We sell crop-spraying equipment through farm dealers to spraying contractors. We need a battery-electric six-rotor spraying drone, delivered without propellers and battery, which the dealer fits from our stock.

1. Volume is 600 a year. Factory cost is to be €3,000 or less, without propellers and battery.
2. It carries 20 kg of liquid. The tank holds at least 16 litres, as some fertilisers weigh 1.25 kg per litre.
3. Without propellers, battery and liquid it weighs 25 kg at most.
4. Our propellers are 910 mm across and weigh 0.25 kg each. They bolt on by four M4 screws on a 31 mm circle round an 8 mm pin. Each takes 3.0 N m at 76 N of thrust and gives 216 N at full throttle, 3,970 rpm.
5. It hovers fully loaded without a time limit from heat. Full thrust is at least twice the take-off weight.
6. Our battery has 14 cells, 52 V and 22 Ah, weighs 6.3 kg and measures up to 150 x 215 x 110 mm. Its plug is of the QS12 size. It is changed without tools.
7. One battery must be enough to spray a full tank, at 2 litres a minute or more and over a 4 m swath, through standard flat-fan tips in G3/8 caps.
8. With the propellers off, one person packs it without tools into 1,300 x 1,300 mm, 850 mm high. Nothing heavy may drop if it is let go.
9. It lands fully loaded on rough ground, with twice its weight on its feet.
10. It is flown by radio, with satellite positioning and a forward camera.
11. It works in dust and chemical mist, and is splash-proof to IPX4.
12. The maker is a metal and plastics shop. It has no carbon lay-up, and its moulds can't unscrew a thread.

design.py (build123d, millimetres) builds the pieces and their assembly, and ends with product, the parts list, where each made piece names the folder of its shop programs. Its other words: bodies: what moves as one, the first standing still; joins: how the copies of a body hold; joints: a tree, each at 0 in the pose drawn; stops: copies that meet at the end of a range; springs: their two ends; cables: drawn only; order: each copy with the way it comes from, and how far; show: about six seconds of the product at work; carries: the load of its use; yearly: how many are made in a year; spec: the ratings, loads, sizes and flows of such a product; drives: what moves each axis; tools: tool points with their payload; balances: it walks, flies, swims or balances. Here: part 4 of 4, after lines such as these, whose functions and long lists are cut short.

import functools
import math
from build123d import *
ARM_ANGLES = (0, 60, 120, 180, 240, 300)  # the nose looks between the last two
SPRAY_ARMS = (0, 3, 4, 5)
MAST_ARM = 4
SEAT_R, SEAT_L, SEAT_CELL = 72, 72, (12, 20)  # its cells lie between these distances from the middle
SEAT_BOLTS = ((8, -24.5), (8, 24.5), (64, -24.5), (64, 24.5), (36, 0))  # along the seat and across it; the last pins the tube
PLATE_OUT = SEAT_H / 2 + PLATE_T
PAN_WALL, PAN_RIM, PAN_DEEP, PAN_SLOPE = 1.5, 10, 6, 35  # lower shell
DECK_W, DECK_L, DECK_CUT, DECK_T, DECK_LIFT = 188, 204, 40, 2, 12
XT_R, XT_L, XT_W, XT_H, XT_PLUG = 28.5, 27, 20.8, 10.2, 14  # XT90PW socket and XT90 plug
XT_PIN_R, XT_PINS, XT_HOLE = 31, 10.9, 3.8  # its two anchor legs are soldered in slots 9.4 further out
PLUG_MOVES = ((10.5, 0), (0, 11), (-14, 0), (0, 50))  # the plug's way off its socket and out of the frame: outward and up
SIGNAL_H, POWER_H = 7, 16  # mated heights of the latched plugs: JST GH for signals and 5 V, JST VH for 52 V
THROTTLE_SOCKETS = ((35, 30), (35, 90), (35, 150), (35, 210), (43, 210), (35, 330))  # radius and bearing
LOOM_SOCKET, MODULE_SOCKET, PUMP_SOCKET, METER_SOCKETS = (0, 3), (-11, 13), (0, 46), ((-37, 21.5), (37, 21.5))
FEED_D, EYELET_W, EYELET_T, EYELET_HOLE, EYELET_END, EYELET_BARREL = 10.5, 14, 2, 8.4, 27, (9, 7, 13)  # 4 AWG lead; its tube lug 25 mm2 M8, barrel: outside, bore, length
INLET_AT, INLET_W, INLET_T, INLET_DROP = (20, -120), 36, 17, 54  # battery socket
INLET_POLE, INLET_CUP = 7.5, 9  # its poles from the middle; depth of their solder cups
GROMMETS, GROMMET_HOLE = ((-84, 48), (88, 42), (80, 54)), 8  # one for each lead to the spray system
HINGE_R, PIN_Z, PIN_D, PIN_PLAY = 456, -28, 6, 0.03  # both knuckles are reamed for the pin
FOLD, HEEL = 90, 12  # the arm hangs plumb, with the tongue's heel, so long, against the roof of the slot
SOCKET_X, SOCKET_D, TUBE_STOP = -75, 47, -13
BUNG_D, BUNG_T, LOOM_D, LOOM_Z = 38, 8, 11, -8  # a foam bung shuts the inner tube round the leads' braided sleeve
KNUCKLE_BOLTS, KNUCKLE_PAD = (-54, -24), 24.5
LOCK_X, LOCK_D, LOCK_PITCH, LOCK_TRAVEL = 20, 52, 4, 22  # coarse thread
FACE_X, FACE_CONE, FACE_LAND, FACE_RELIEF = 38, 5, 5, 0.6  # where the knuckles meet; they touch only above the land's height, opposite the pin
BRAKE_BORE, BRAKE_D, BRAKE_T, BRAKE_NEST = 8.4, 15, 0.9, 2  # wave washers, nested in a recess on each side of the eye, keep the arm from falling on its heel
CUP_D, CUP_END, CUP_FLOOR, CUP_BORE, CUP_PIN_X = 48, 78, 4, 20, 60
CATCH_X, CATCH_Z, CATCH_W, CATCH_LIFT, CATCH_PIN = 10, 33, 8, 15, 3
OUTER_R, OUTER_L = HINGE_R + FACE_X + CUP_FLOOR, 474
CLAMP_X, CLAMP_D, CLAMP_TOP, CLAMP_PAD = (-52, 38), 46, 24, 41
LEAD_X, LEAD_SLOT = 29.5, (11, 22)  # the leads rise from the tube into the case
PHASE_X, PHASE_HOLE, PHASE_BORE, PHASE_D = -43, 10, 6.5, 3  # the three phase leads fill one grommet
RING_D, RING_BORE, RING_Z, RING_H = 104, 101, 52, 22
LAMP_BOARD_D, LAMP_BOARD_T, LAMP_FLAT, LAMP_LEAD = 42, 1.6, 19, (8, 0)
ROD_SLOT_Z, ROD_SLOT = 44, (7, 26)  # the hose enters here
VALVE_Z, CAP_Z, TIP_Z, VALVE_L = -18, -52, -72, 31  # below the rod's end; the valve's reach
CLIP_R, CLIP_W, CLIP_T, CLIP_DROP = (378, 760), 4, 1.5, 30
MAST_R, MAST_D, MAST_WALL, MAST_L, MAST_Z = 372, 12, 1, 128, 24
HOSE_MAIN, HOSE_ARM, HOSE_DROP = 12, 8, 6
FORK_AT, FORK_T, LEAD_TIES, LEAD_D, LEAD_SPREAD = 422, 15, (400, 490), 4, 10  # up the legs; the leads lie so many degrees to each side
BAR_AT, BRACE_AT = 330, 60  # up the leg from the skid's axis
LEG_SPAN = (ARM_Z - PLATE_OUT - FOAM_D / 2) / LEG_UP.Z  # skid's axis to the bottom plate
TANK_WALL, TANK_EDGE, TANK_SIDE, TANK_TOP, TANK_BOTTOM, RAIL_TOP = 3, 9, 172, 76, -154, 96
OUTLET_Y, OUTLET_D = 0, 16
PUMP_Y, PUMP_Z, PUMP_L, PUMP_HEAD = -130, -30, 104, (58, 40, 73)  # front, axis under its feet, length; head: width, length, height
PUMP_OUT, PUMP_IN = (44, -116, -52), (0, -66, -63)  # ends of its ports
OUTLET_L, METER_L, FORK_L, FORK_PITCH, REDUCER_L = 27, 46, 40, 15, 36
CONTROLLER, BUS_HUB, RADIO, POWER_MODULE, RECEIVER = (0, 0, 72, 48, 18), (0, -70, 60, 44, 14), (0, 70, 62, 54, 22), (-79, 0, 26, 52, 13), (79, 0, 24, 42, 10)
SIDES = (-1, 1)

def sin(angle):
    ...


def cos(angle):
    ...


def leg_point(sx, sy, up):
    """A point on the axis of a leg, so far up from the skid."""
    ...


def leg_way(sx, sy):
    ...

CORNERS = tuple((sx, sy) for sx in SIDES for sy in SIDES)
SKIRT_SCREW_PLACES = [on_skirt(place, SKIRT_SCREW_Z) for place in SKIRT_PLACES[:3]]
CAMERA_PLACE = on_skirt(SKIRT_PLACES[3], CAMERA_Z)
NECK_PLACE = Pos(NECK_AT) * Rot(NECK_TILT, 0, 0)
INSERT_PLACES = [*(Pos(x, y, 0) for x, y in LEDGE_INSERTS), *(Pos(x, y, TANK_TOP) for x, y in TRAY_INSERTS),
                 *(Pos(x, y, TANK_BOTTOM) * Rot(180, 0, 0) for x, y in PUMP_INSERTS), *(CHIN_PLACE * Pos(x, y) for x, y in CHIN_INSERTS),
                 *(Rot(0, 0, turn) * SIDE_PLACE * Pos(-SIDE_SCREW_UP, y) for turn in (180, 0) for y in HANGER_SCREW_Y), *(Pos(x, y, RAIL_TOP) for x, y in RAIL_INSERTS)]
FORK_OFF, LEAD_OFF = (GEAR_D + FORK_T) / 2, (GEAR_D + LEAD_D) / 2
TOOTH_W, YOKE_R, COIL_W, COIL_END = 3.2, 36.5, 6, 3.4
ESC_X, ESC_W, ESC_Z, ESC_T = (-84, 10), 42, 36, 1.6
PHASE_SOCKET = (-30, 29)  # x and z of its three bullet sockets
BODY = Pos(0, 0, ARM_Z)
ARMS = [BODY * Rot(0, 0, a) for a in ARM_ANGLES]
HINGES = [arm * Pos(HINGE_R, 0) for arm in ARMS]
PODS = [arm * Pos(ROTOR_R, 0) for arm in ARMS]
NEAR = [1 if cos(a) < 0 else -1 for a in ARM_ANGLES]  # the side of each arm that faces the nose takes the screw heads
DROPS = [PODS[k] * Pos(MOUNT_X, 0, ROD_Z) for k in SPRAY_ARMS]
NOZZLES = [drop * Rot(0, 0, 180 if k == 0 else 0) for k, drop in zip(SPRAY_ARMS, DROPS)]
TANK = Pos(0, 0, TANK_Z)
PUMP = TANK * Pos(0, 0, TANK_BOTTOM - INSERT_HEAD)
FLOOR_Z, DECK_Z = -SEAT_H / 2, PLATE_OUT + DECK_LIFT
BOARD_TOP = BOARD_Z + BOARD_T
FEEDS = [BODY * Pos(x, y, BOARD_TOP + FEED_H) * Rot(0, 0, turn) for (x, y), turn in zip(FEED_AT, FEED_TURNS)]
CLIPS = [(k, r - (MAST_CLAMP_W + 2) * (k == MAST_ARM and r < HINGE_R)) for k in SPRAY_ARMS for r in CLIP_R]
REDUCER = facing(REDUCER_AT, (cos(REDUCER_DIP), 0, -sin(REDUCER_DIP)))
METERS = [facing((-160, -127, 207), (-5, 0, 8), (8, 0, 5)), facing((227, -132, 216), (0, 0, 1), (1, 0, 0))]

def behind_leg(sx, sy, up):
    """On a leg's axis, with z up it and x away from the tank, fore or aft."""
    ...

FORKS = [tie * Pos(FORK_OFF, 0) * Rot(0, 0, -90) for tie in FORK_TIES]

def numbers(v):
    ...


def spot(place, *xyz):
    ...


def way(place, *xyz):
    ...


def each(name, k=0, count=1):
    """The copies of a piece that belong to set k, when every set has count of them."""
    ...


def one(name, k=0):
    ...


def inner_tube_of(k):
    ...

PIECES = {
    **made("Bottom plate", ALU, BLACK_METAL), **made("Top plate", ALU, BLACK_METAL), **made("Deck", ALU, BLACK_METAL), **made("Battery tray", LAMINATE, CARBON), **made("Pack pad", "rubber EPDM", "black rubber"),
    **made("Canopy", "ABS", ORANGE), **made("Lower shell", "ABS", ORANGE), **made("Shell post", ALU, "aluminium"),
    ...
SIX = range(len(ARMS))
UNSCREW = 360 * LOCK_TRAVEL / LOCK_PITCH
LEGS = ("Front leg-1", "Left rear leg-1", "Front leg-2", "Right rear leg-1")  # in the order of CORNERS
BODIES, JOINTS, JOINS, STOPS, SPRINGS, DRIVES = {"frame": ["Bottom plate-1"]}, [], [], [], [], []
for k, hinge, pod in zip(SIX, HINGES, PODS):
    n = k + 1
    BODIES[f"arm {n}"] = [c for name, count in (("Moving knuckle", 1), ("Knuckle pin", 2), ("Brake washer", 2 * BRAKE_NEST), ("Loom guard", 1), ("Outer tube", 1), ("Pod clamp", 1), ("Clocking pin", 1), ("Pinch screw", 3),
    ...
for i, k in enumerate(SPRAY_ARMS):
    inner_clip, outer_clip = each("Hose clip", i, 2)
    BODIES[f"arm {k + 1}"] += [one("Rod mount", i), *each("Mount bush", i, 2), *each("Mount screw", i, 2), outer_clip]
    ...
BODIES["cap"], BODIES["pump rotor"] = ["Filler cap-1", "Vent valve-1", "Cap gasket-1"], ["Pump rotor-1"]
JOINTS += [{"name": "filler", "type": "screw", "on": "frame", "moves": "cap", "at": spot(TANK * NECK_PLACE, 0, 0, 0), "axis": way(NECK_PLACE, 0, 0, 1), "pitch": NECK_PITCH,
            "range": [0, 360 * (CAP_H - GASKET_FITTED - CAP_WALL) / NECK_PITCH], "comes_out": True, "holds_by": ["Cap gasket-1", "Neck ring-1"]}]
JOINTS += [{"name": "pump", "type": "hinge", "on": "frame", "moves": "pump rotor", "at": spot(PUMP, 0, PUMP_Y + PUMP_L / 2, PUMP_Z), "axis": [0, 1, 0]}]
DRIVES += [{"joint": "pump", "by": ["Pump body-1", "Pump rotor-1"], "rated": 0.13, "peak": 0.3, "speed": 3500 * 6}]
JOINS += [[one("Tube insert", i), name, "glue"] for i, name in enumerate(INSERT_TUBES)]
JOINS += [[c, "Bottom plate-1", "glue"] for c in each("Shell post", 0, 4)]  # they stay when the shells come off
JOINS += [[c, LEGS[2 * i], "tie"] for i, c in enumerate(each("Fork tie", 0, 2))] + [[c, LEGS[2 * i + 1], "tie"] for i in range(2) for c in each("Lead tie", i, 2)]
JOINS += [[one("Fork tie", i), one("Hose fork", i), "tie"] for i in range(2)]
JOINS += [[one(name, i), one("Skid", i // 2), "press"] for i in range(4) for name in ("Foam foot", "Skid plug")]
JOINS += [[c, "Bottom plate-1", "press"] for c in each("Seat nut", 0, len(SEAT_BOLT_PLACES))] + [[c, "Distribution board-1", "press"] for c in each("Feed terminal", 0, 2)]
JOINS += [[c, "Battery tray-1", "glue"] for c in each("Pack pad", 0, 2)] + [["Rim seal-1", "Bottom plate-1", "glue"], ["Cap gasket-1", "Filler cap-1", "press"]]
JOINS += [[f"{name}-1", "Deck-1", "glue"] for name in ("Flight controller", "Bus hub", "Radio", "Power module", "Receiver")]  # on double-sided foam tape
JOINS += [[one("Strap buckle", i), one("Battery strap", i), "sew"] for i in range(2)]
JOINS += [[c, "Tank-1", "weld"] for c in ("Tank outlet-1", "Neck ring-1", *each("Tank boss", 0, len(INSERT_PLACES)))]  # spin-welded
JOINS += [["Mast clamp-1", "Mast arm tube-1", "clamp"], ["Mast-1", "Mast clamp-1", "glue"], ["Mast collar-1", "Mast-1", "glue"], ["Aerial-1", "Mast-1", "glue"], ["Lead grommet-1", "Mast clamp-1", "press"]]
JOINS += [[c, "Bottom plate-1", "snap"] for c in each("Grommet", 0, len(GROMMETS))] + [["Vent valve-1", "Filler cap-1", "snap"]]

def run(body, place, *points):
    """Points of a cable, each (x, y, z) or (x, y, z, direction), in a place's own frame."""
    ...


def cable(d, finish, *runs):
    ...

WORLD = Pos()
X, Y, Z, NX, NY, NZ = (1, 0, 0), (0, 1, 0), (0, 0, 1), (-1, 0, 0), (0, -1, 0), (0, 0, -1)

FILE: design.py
RED, DARK, HOSE = "red rubber", "black rubber", "#dcdcd8 plastic"
ON_DECK = BODY * Pos(0, 0, DECK_Z + DECK_T)


SLACK_X, SLACK_R, SLACK_TURNS = (-375, -75), 14, 2.5  # a loose coil in the outer tube gives 70; a full fold draws 30


def slack(phase):
    """Points of that coil, a quarter turn apart, as the pod sees them."""
    (start, end), quarters = SLACK_X, round(4 * SLACK_TURNS)
    pitch = (end - start) / SLACK_TURNS
    return [(start + pitch * i / 4, SLACK_R * cos(a), SLACK_R * sin(a), (pitch / (2 * math.pi * SLACK_R), -sin(a), cos(a))) for i in range(quarters + 1) for a in [phase + 90 * i]]


def through_hinge(k, y, z):
    """Under the knuckle's bolts, through the bung and the loom guard, so far off the middle of the braided sleeve."""
    return (run("frame", HINGES[k], *((x, y, LOOM_Z + z) for x in (KNUCKLE_BOLTS[0] - 10, TUBE_STOP)))
            + run(f"arm {k + 1}", HINGES[k], *((x, y, z) for x in (FACE_X - 3, CUP_END + 10))))


def arm_lead(k, d, finish, start, side):
    """From the distribution board through both tubes and the hinge, and up into the speed controller; side is -1, 0 or 1."""
    arm, turn_x, top = f"arm {k + 1}", LEAD_X - 13.75, ESC_Z - 2.5
    y, z, pod_y = 6 * (side or 1), -7 * abs(side), 4.6 * side
    return cable(d, finish, start, run("frame", ARMS[k], (SEAT_R + SEAT_BOLTS[-1][0], y, z), (MAST_R - 60, y, z)), through_hinge(k, 2.3 * side, -1 if side else 2.2),
                 run(arm, PODS[k], *slack(270 + 45 * side), (-35, -pod_y, top - 27.5), (turn_x, -pod_y, top - 27.5), (LEAD_X, -pod_y, top - 13.75, Z), (turn_x, -pod_y, top, NX), (ESC_X[1], -pod_y, top, NX)))


def spray_hose(i, *approach):
    """From a fork, under the arm and past the hinge, to the reducer; then down the rod to the nozzle."""
    (k, inner), (_, outer) = CLIPS[2 * i:2 * i + 2]
    arm, drop, far = f"arm {k + 1}", f"drop {k + 1}", -NEAR[k]
    return [cable(HOSE_ARM, HOSE, *approach, run("frame", ARMS[k], (inner, 0, -CLIP_DROP), (HINGE_R, far * 31, -36)), run(arm, ARMS[k], (600, far * 14, -42), (outer, 0, -CLIP_DROP)), run(drop, ARMS[k] * REDUCER, (0, 0, -REDUCER_L / 2, Z))),
            cable(HOSE_DROP, HOSE, run(drop, ARMS[k] * REDUCER, (0, 0, REDUCER_L / 2, Z)), run(drop, DROPS[i], (-6.5, 0, ROD_SLOT_Z, (1, 0, -1.5)), (0, 0, ROD_SLOT_Z - 22, NZ), (0, 0, 12, NZ)))]


def down_leg(i, y, socket, high, end, *over):
    """From the distribution board through a grommet and down a rear leg, to which it is tied."""
    x, gy = GROMMETS[i]
    s = 1 if x > 0 else -1
    tied = [p for up in reversed(LEAD_TIES) for p in run("frame", behind_leg(s, 1, up) * Rot(0, 0, -s * math.copysign(LEAD_SPREAD, y)), (LEAD_OFF, 0, 0, NZ))]
    beside = lambda up: (*(leg_point(s, 1, up) + Vector(-s * (8 - y * 2), 19, 0)), tuple(-leg_way(s, 1)))
    inside = run("frame", BODY, (*socket, BOARD_TOP + high, Z), *over, (s * 64, gy - 11 - 2 * y, 13, (s * 7, 4, 0)), (x, gy, -10, NZ), (x, gy, -PLATE_OUT - PAN_DEEP - PAN_WALL, NZ))
    return inside + run("frame", behind_leg(s, 1, LEG_SPAN - 65), (18, s * (9 - y), 0, (1, -2 * s, -6))) + tied + run("frame", WORLD, beside(BAR_AT), beside(270), *end)


# Supply: the 14S pack, 51.8 V, plugs into the battery socket, 300 A; pulling that plug cuts every drive. Two 4 AWG leads, bolted on by lugs, feed the distribution board.
# Socket, leads and board bear all six drives at their lasting rating, 240 A, against 100 A hovering; full throttle, 440 A for 3 s, warms the leads by 8 K.
# 52 V: each speed controller by two 12 AWG leads on an XT90, 40 A lasting, 73 A at full throttle; its three phases to the stator, its 5 V to the end lamp.
# The pump, 1.2 A and 2.8 A at its peak, has a 5 A fuse on the board, and the power module, 0.6 A, one of 2 A. Only these two have VH plugs, of two sizes; no signal plug fits them.
# The drives have no fuse, as one that blew would drop the aircraft: each speed controller limits its current, and the pack has its own protection.
# 12 V, 2 A from the power module: bus hub, and radio, which feeds the camera and its lamps and takes its video. 5 V, 2 A: flight controller, receiver, flow meters. The hub gives the aerial its 5 V.
# Signals, on latched GH plugs: the flight controller's loom goes to the board, which passes a throttle lead to each speed controller and takes those of the flow meters. No brakes or encoders.
PHASES = ((-1, -1.5, RED), (1.7, 0, "yellow rubber"), (-1, 1.5, DARK))  # where each lies in its grommet
CABLES = []
for k, (r, bearing) in zip(SIX, THROTTLE_SOCKETS):
    CABLES += [arm_lead(k, 4.5, finish, run("frame", ARMS[k], (XT_R + XT_L + XT_PLUG, s * XT_PINS / 2, BOARD_TOP + XT_H / 2)), s) for s, finish in ((1, DARK), (-1, RED))]
    CABLES += [arm_lead(k, 3, "grey rubber", run("frame", BODY * Rot(0, 0, bearing), (r, 0, BOARD_TOP + SIGNAL_H, Z)) + run("frame", ARMS[k], (SEAT_R, math.copysign(1, bearing - ARM_ANGLES[k]) * 4, 9)), 0)]
    CABLES += [cable(LOOM_D, "black fabric", through_hinge(k, 0, 0))]  # braided sleeve round the three; it is stiff enough to push their slack back
    CABLES += [cable(PHASE_D, finish, run(f"arm {k + 1}", PODS[k], (PHASE_X + x, y, RING_Z - COIL_END - 0.6, NZ), (PHASE_X + x, y, ESC_Z + 4, NZ), (PHASE_SOCKET[0], 2 * y, PHASE_SOCKET[1]))) for x, y, finish in PHASES]
    CABLES += [cable(1.6, DARK, run(f"arm {k + 1}", PODS[k], (ESC_X[1], 8.5, ESC_Z - 4), (LEAD_X - 12, 8.5, ESC_Z - 4), (LEAD_X - 2, 8.5, 22, NZ), (LEAD_X - 2, 8.5, 10, NZ), (CLAMP_X[1], *LAMP_LEAD)))]
for s, feed, finish, high, heading in zip((1, -1), FEEDS, (DARK, RED), (14.5, 3.5), ((-1, 2, 0), (0, 1, 0))):  # one over the other between the front seats
    CABLES += [cable(FEED_D, finish, run("frame", BODY, (INLET_AT[0] + s * INLET_POLE, INLET_AT[1], -PLATE_OUT - INLET_CUP, Z), (0, -77, high, heading)), run("frame", feed, (EYELET_END, 0, EYELET_BARREL[0] / 2, NX)))]
CABLES += [
    cable(4, "grey rubber", run("frame", BODY, (*LOOM_SOCKET, BOARD_TOP + SIGNAL_H, Z), (27, 2, 16, X), (54, 0, DECK_Z, Z)), run("frame", ON_DECK, (41, 0, 13, NX), (CONTROLLER[2] / 2, 0, 13, NX))),
    cable(3, RED, run("frame", BODY, (*MODULE_SOCKET, BOARD_TOP + POWER_H, Z), (-32, 10, 21, NX), (-53, 8, DECK_Z, Z)), run("frame", ON_DECK, (-63, 8, 9, NX), (-66, 8, 9, NX))),
    cable(2.5, DARK, run("frame", ON_DECK, (-66, -12, 8), (-CONTROLLER[2] / 2, -12, 8))),
    cable(2.5, RED, run("frame", ON_DECK, (-74, -POWER_MODULE[3] / 2, 7, NY), (-58, -56, 7, (1, -1, 0)), (-BUS_HUB[2] / 2, -66, 7))),
    cable(2.5, RED, run("frame", ON_DECK, (-74, POWER_MODULE[3] / 2, 7, Y), (-58, 56, 7, (1, 1, 0)), (-RADIO[2] / 2, 66, 7))),
    cable(2.5, DARK, run("frame", ON_DECK, (CONTROLLER[2] / 2, -12, 7), (67, -12, 7))),
    cable(3, DARK, run("frame", ON_DECK, (14, -48, 7, Y), (14, -CONTROLLER[3] / 2, 7, Y))),
    cable(3, DARK, run("frame", ON_DECK, (0, CONTROLLER[3] / 2, 8, Y), (0, 43, 8, Y))),
    cable(3, DARK, run("frame", BODY * CAMERA_PLACE, (0, 6, 0, NZ), (0, 6, -6, NZ)), run("frame", ON_DECK, (36, -120, 0), (62, -88, 6, Y), (54, -40, 16, Y), (54, 0, 22, Y), (54, 40, 12, Y), (RADIO[2] / 2, 66, 7, NX))),  # its loop lets the canopy lift
    cable(3, DARK, run("frame", ARMS[MAST_ARM], (MAST_R, 0, MAST_Z + MAST_L, NZ), (MAST_R, 0, 18, NZ), (MAST_R - 11, 0, 7, NX), (SEAT_R + SEAT_BOLTS[-1][0], -7, 7, NX), (SEAT_R - 4, -7, 8, NX)),
          run("frame", BODY, (-14, -33, 28, Z), (-14, -33, DECK_Z, Z)), run("frame", ON_DECK, (-14, -43, 9, NY), (-14, -48, 9, NY))),
    cable(LEAD_D, DARK, down_leg(2, 2, PUMP_SOCKET, POWER_H, [(170, 90, 178, (-5, -3, -2)), (40, 24, 130, (-3, -2, 0)), (*spot(PUMP, 14, PUMP_Y + PUMP_L, PUMP_Z), NY)], (20, 36, 24, (3, -1, 0)))),
    cable(LEAD_D, DARK, down_leg(1, -2, METER_SOCKETS[1], SIGNAL_H, [(222, 40, 222, NY), (*spot(METERS[1], 0, 10, 0), NY)])),
    cable(LEAD_D, DARK, down_leg(0, -2, METER_SOCKETS[0], SIGNAL_H, [(-200, 40, 216, NY), (*spot(METERS[0], 0, 10, 0), NY)])),
    cable(HOSE_MAIN, HOSE, run("frame", TANK, (0, OUTLET_Y, TANK_BOTTOM - OUTLET_L, NZ)), run("frame", PUMP, (0, OUTLET_Y - 37, PUMP_IN[2], NY), (*PUMP_IN, NY))),
]
for s, meter_place, fork_place, (side_arm, front_arm) in zip(SIDES, METERS, FORKS, ((1, 2), (0, 3))):
    CABLES += [cable(HOSE_ARM, HOSE, run("frame", PUMP, (s * PUMP_OUT[0], *PUMP_OUT[1:], (s, 0, 0))), run("frame", meter_place, (0, 0, -METER_L / 2, Z))),
               cable(HOSE_ARM, HOSE, run("frame", meter_place, (0, 0, METER_L / 2, Z)), run("frame", WORLD, (s * 204, -124, 305, (-s * (1 + s), 0, 10))), run("frame", fork_place, (0, 0, -FORK_L / 2, Z)))]
    CABLES += spray_hose(side_arm, run("frame", fork_place, (-s * FORK_PITCH / 2, 0, FORK_L / 2, Z)), run("frame", WORLD, (s * 215, -70, 515, (s * 6, 4, 6))))
    CABLES += spray_hose(front_arm, run("frame", fork_place, (s * FORK_PITCH / 2, 0, FORK_L / 2, Z)), run("frame", WORLD, (s * 135, -150, 525, (s, -7, 6))))


def put(copies, direction=None, travel=30):
    step = {"put": [copies] if isinstance(copies, str) else list(copies)}
    return step if direction is None else {**step, "from": numbers(direction), "travel": travel}


def group(name, steps, direction=None, travel=30):
    """Built aside, then brought in."""
    return [{"group": name, "steps": steps}, put("@" + name, direction, travel)]


def side_frame(i):
    sx, corners = SIDES[i], (2 * i, 2 * i + 1)
    steps = [put(one("Side bar", i))]
    for c in corners:
        out, up = (0, CORNERS[c][1], 0), leg_way(*CORNERS[c])
        steps += [put(one("Frame tee", 4 + c), out, 45)]
        steps += group(f"leg {c + 1}", [put(LEGS[c]), put(one("Tube insert", c), -up), put(one("Tube insert", 6 + c), up)], up, 350)
        steps += [put(one("Tee screw", 4 + c), out, 50)] + [put(one("Brace tee", i), -up, 70)] * (CORNERS[c][1] > 0)
        steps += [put(one("Frame tee", c), -up, 45), put(one("Leg socket", c), up, 60), put(one("Leg screw", c), up, 50)]
    steps += [put(one("Skid", i), NY, 500)]
    for c in corners:
        out = (0, CORNERS[c][1], 0)
        steps += [put(one("Tee screw", c), -leg_way(*CORNERS[c]), 50), put(one("Foam foot", c), out, 140), put(one("Skid plug", c), out)]
    return steps + [put(one("Tank hanger", i), NZ), put(each("Hanger bolt", i, 2), Z, 40), put(each("Hanger nut", i, 2), NZ)]


def tank_steps():
    neck = way(NECK_PLACE, 0, 0, 1)
    bosses = [put([one("Tank boss", i), one("Tank insert", i)], way(place, 0, 0, 1), 20) for i, place in enumerate(INSERT_PLACES)]
    tray = [put("Battery tray-1"), put(each("Pack pad", 0, 2), Z), {"put": each("Battery strap", 0, 2), "in_place": "threaded"}, put(each("Strap buckle", 0, 2), Z)]
    return [put("Tank-1"), *bosses, put(each("Rail screw", 0, 2), Z), put("Tank outlet-1", NZ), put("Neck ring-1", neck), *group("tray", tray, Z, 40), put(each("Tray screw", 0, 4), Z),
            put(["Pump body-1", "Pump rotor-1"], NZ), put(each("Pump screw", 0, 4), NZ), put("Strainer-1", neck, 80),
            *group("cap", [put("Filler cap-1"), put("Vent valve-1", neck, 15), put("Cap gasket-1", way(NECK_PLACE, 0, 0, -1))], neck)]


def body_steps():
    steps = [put("Bottom plate-1"), put(each("Seat nut", 0, 30), NZ), put(each("Grommet", 0, len(GROMMETS)), Z), {"put": ["Rim seal-1"], "in_place": "wound"},
             put(each("Board standoff", 0, 4), Z), put(each("Board screw", 0, 4), NZ), put("Battery socket-1", NZ), put(each("Socket screw", 0, 2), Z)]
    steps += group("board", [put("Distribution board-1"), put(each("Feed terminal", 0, 2), Z), put(each("Drive socket", 0, 6), Z)], Z)
    steps += [put(each("Board screw", 1, 4), Z), put(each("Feed lug", 0, 2), Z), put(each("Feed screw", 0, 2), Z)]
    steps += [put(each("Arm seat", 0, 6), Z, 50)]
    steps += group("top plate", [put("Top plate-1"), put(each("Deck standoff", 0, 4), Z), put(each("Deck screw", 0, 4), NZ)], Z)
    steps += [put([c for k in SIX for c in each("Seat bolt", k, 5)[:-1]], Z, 60)]  # run in loosely, and tightened once the tubes are home
    for k in SIX:
        out = way(ARMS[k], 1, 0, 0)
        steps += group(f"inner arm {k + 1}", [put(inner_tube_of(k)), put(one("Root boot", k), [-c for c in out], 160), put(one("Arm bung", k), out)], out, 100)
        steps += [put(each("Seat bolt", k, 5)[-1], Z, 60)]
    return steps + [put(each("Shell post", 0, 4), Z), put("Lower shell-1", NZ, 70), put(each("Lower shell screw", 0, 4), NZ)]


def pod_steps(k):
    out, (lower, upper) = way(ARMS[k], 1, 0, 0), zip(each("Bearing outer ring", k, 2), each("Bearing inner ring", k, 2))
    steps = [put(one("Stator hub", k)), put([one("Stator core", k), one("Stator winding", k)], Z), put(upper, NZ, 35), put(one("Bearing spacer", k), NZ), put(lower, NZ)]
    steps += group(f"bell {k + 1}", [put(one("Bell cap", k)), put(one("Motor shaft", k), Z, 45), put(one("Rotor ring", k), NZ, 35), put(one("Magnets", k), NZ, 35), put(one("Preload spring", k), NZ, 35)], Z, 40)
    steps += [put(one("Shaft circlip", k), NZ, 10), *group(f"case {k + 1}", [put(one("Controller case", k)), put(one("Phase grommet", k), Z)], NZ), put(each("Hub screw", k, 4), NZ)]
    steps += [put(one("Speed controller", k), NZ), put(each("Controller screw", k, 2), Z), put(one("Case floor", k), NZ), put(each("Floor screw", k, 2), NZ)]
    steps += group(f"clamp {k + 1}", [put(one("Pod clamp", k)), put(one("Clocking pin", k), Z)], NZ)
    return steps + [put(each("Case screw", k, 4), NZ), put(one("Lamp board", k), out), put(one("Lamp lens", k), out), put(each("Lens screw", k, 2), out)]


def arm_steps(k):
    out, near, far = way(ARMS[k], 1, 0, 0), way(ARMS[k], 0, NEAR[k], 0), way(ARMS[k], 0, -NEAR[k], 0)
    i = SPRAY_ARMS.index(k) if k in SPRAY_ARMS else None
    steps = [] if i is None else [put(one("Hose clip", 2 * i), out, 100)]
    if k == MAST_ARM:
        steps += [put("Mast clamp-1", out, 90), put("Mast screw-1", Z), put("Lead grommet-1", Z), put("Mast-1", Z), put("Mast collar-1", Z, 90), put("Aerial-1", Z)]
    steps += [put(one("Fixed knuckle", k), out, 70), put(each("Knuckle bolt", k, 2), near, 60), put(each("Knuckle nut", k, 2), far)]
    outer = [put(one("Moving knuckle", k)), put(one("Loom guard", k), out, 50), put(one("Outer tube", k), out, 45)]
    outer += [put(c, way(ARMS[k], 0, SIDES[j % 2], 0)) for j, c in enumerate(each("Knuckle pin", k, 2) + each("Brake washer", k, 2 * BRAKE_NEST))]
    steps += group(f"outer arm {k + 1}", outer, out, 55)
    steps += [put(one("Hinge pin", k), near, 45), put(one("Hinge washer", k), far), put(one("Hinge nut", k), far),
              {"put": each("Lock sleeve", k), "path": [numbers(Vector(out) * far_out) for far_out in (LOCK_TRAVEL, OUTER_L + 15)], "lead": LOCK_PITCH, "at": spot(HINGES[k], LOCK_X, 0, 0)},
              put(one("Catch spring", k), Z), put(one("Catch", k), Z), put(one("Catch pin", k), near)]
    steps += [] if i is None else [put(one("Hose clip", 2 * i + 1), out, 250)]
    steps += group(f"pod {k + 1}", pod_steps(k), out, 130) + [put(each("Pinch screw", k, 3), way(ARMS[k], 0, 1, 0))]
    if i is not None:
        steps += group(f"drop {k + 1}", [put(one("Rod mount", i)), put(one("Drop rod", i), NZ, 55)], NZ)
        steps += [put(each("Mount bush", i, 2), NZ), put(each("Mount screw", i, 2), NZ), put(one("Nozzle body", i), NZ), put(one("Nozzle cap", i), NZ), put(one("Hose reducer", i), NZ)]
    return steps


def plug_step(k):
    """The plug passes neither loom guard nor bung: it is soldered on once its leads are through the arm, and goes in by the top plate's opening."""
    return {"put": each("Drive plug", k), "path": [numbers(Vector(way(ARMS[k], 1, 0, 0)) * out + Vector(Z) * up) for out, up in PLUG_MOVES]}


ORDER = [
    *group("left frame", side_frame(0)),
    *group("brace", [put("Brace-1"), put("Tube insert-5", NX), put("Tube insert-6", X)], X, 40), put("Tee screw-9", NX, 50),
    *group("right frame", side_frame(1), X, 40), put("Tee screw-10", X, 50),
    {"group": "tank", "steps": tank_steps()}, {"put": ["@tank"], "path": [[0, 0, -20], [0, -330, 0]]}, put(each("Tank screw", 0, 4), Z),
    *(put(each("Tank screw", 2 + i, 2), way(INSERT_PLACES[16 + 2 * i], 0, 0, 1)) for i in range(2)),
    *group("centre body", body_steps(), Z, 80), put(each("Leg socket screw", 0, 16), Z, 60),
    *(step for k in SIX for step in arm_steps(k)), *(plug_step(k) for k in SIX),
    put(each("Flow meter", 0, 2), NY, 60), put(each("Hose fork", 0, 2), NY, 60), {"put": each("Fork tie", 0, 2) + each("Lead tie", 0, 4), "in_place": "tied"},
    put("Deck-1", Z), put(each("Deck screw", 1, 4), Z), put(["Flight controller-1", "Bus hub-1", "Radio-1", "Power module-1", "Receiver-1"], Z),
    *group("canopy", [put("Canopy-1"), put(["Camera-1", "Camera lamp-1", "Camera lamp-2", "Camera lens-1"], way(CAMERA_PLACE, 0, 0, 1)), put(each("Camera screw", 0, 2), way(CAMERA_PLACE, 0, 0, -1), 15)], Z, 100),
    *(put(one("Canopy screw", i), way(place, 0, 0, 1)) for i, place in enumerate(SKIRT_SCREW_PLACES)),
]


def all_six(joint, value):
    return {f"{joint} {k + 1}": value for k in SIX}


def spin(turns):
    """Neighbouring rotors turn opposite ways; the pump runs with them."""
    return {**{f"rotor {k + 1}": (-1) ** k * 360 * turns for k in SIX}, "pump": 360 * turns}


THRUST = 216  # newtons, of one rotor at full throttle
TANK_HEAD = 0.03  # bar: the cap is vented, so the tank bears only the liquid's weight
product = {
    "name": "Six-rotor crop sprayer",
    "yearly": 600,
    "pieces": PIECES,
    "bodies": BODIES,
    "joins": JOINS,
    "joints": JOINTS,
    "stops": STOPS,
    "springs": SPRINGS,
    "drives": DRIVES,
    "tools": [{"on": "Tank-1", "at": spot(TANK, 0, -30, -30), "payload_kg": 20}],
    "balances": True,
    "cables": CABLES,
    "order": ORDER,
    "carries": [{"on": ["Tank-1"], "newtons": 200}, {"on": each("Pack pad", 0, 2), "newtons": 65}],
    "spec": {
        "grams": 19900,  # an estimate, without propellers, pack and liquid
        "volts": 52,
        "size": [2016, None, 763],
        "loads": [{"in": "Tank-1", "bar": TANK_HEAD}, {"in": "Filler cap-1", "bar": TANK_HEAD}, {"on": "Bell cap-1", "newtons": THRUST, "way": [0, 0, 1]}],
        "flows": [{"of": "water", "bar": TANK_HEAD, "in": spot(TANK * NECK_PLACE, 0, 0, -10), "out": spot(TANK, 0, OUTLET_Y, TANK_BOTTOM - OUTLET_L + 2), "bore": 8},
                  *({"of": "water", "bar": 3, "in": spot(n, 0, 0, 10), "out": spot(n, 0, 0, TIP_Z + 2.5), "bore": 1} for n in NOZZLES)],
    },
    "show": [
        {"move": spin(6), "light": True, "seconds": 2.5, "steady": True},
        {"move": all_six("catch", CATCH_LIFT), "seconds": 0.3},
        {"move": all_six("lock", UNSCREW), "seconds": 0.8},
        {"move": all_six("fold", FOLD), "seconds": 1.2},
        {"move": all_six("fold", 0), "seconds": 1.2},
        {"move": all_six("lock", 0), "seconds": 0.8},
        {"move": all_six("catch", 0), "seconds": 0.3},
    ],
}
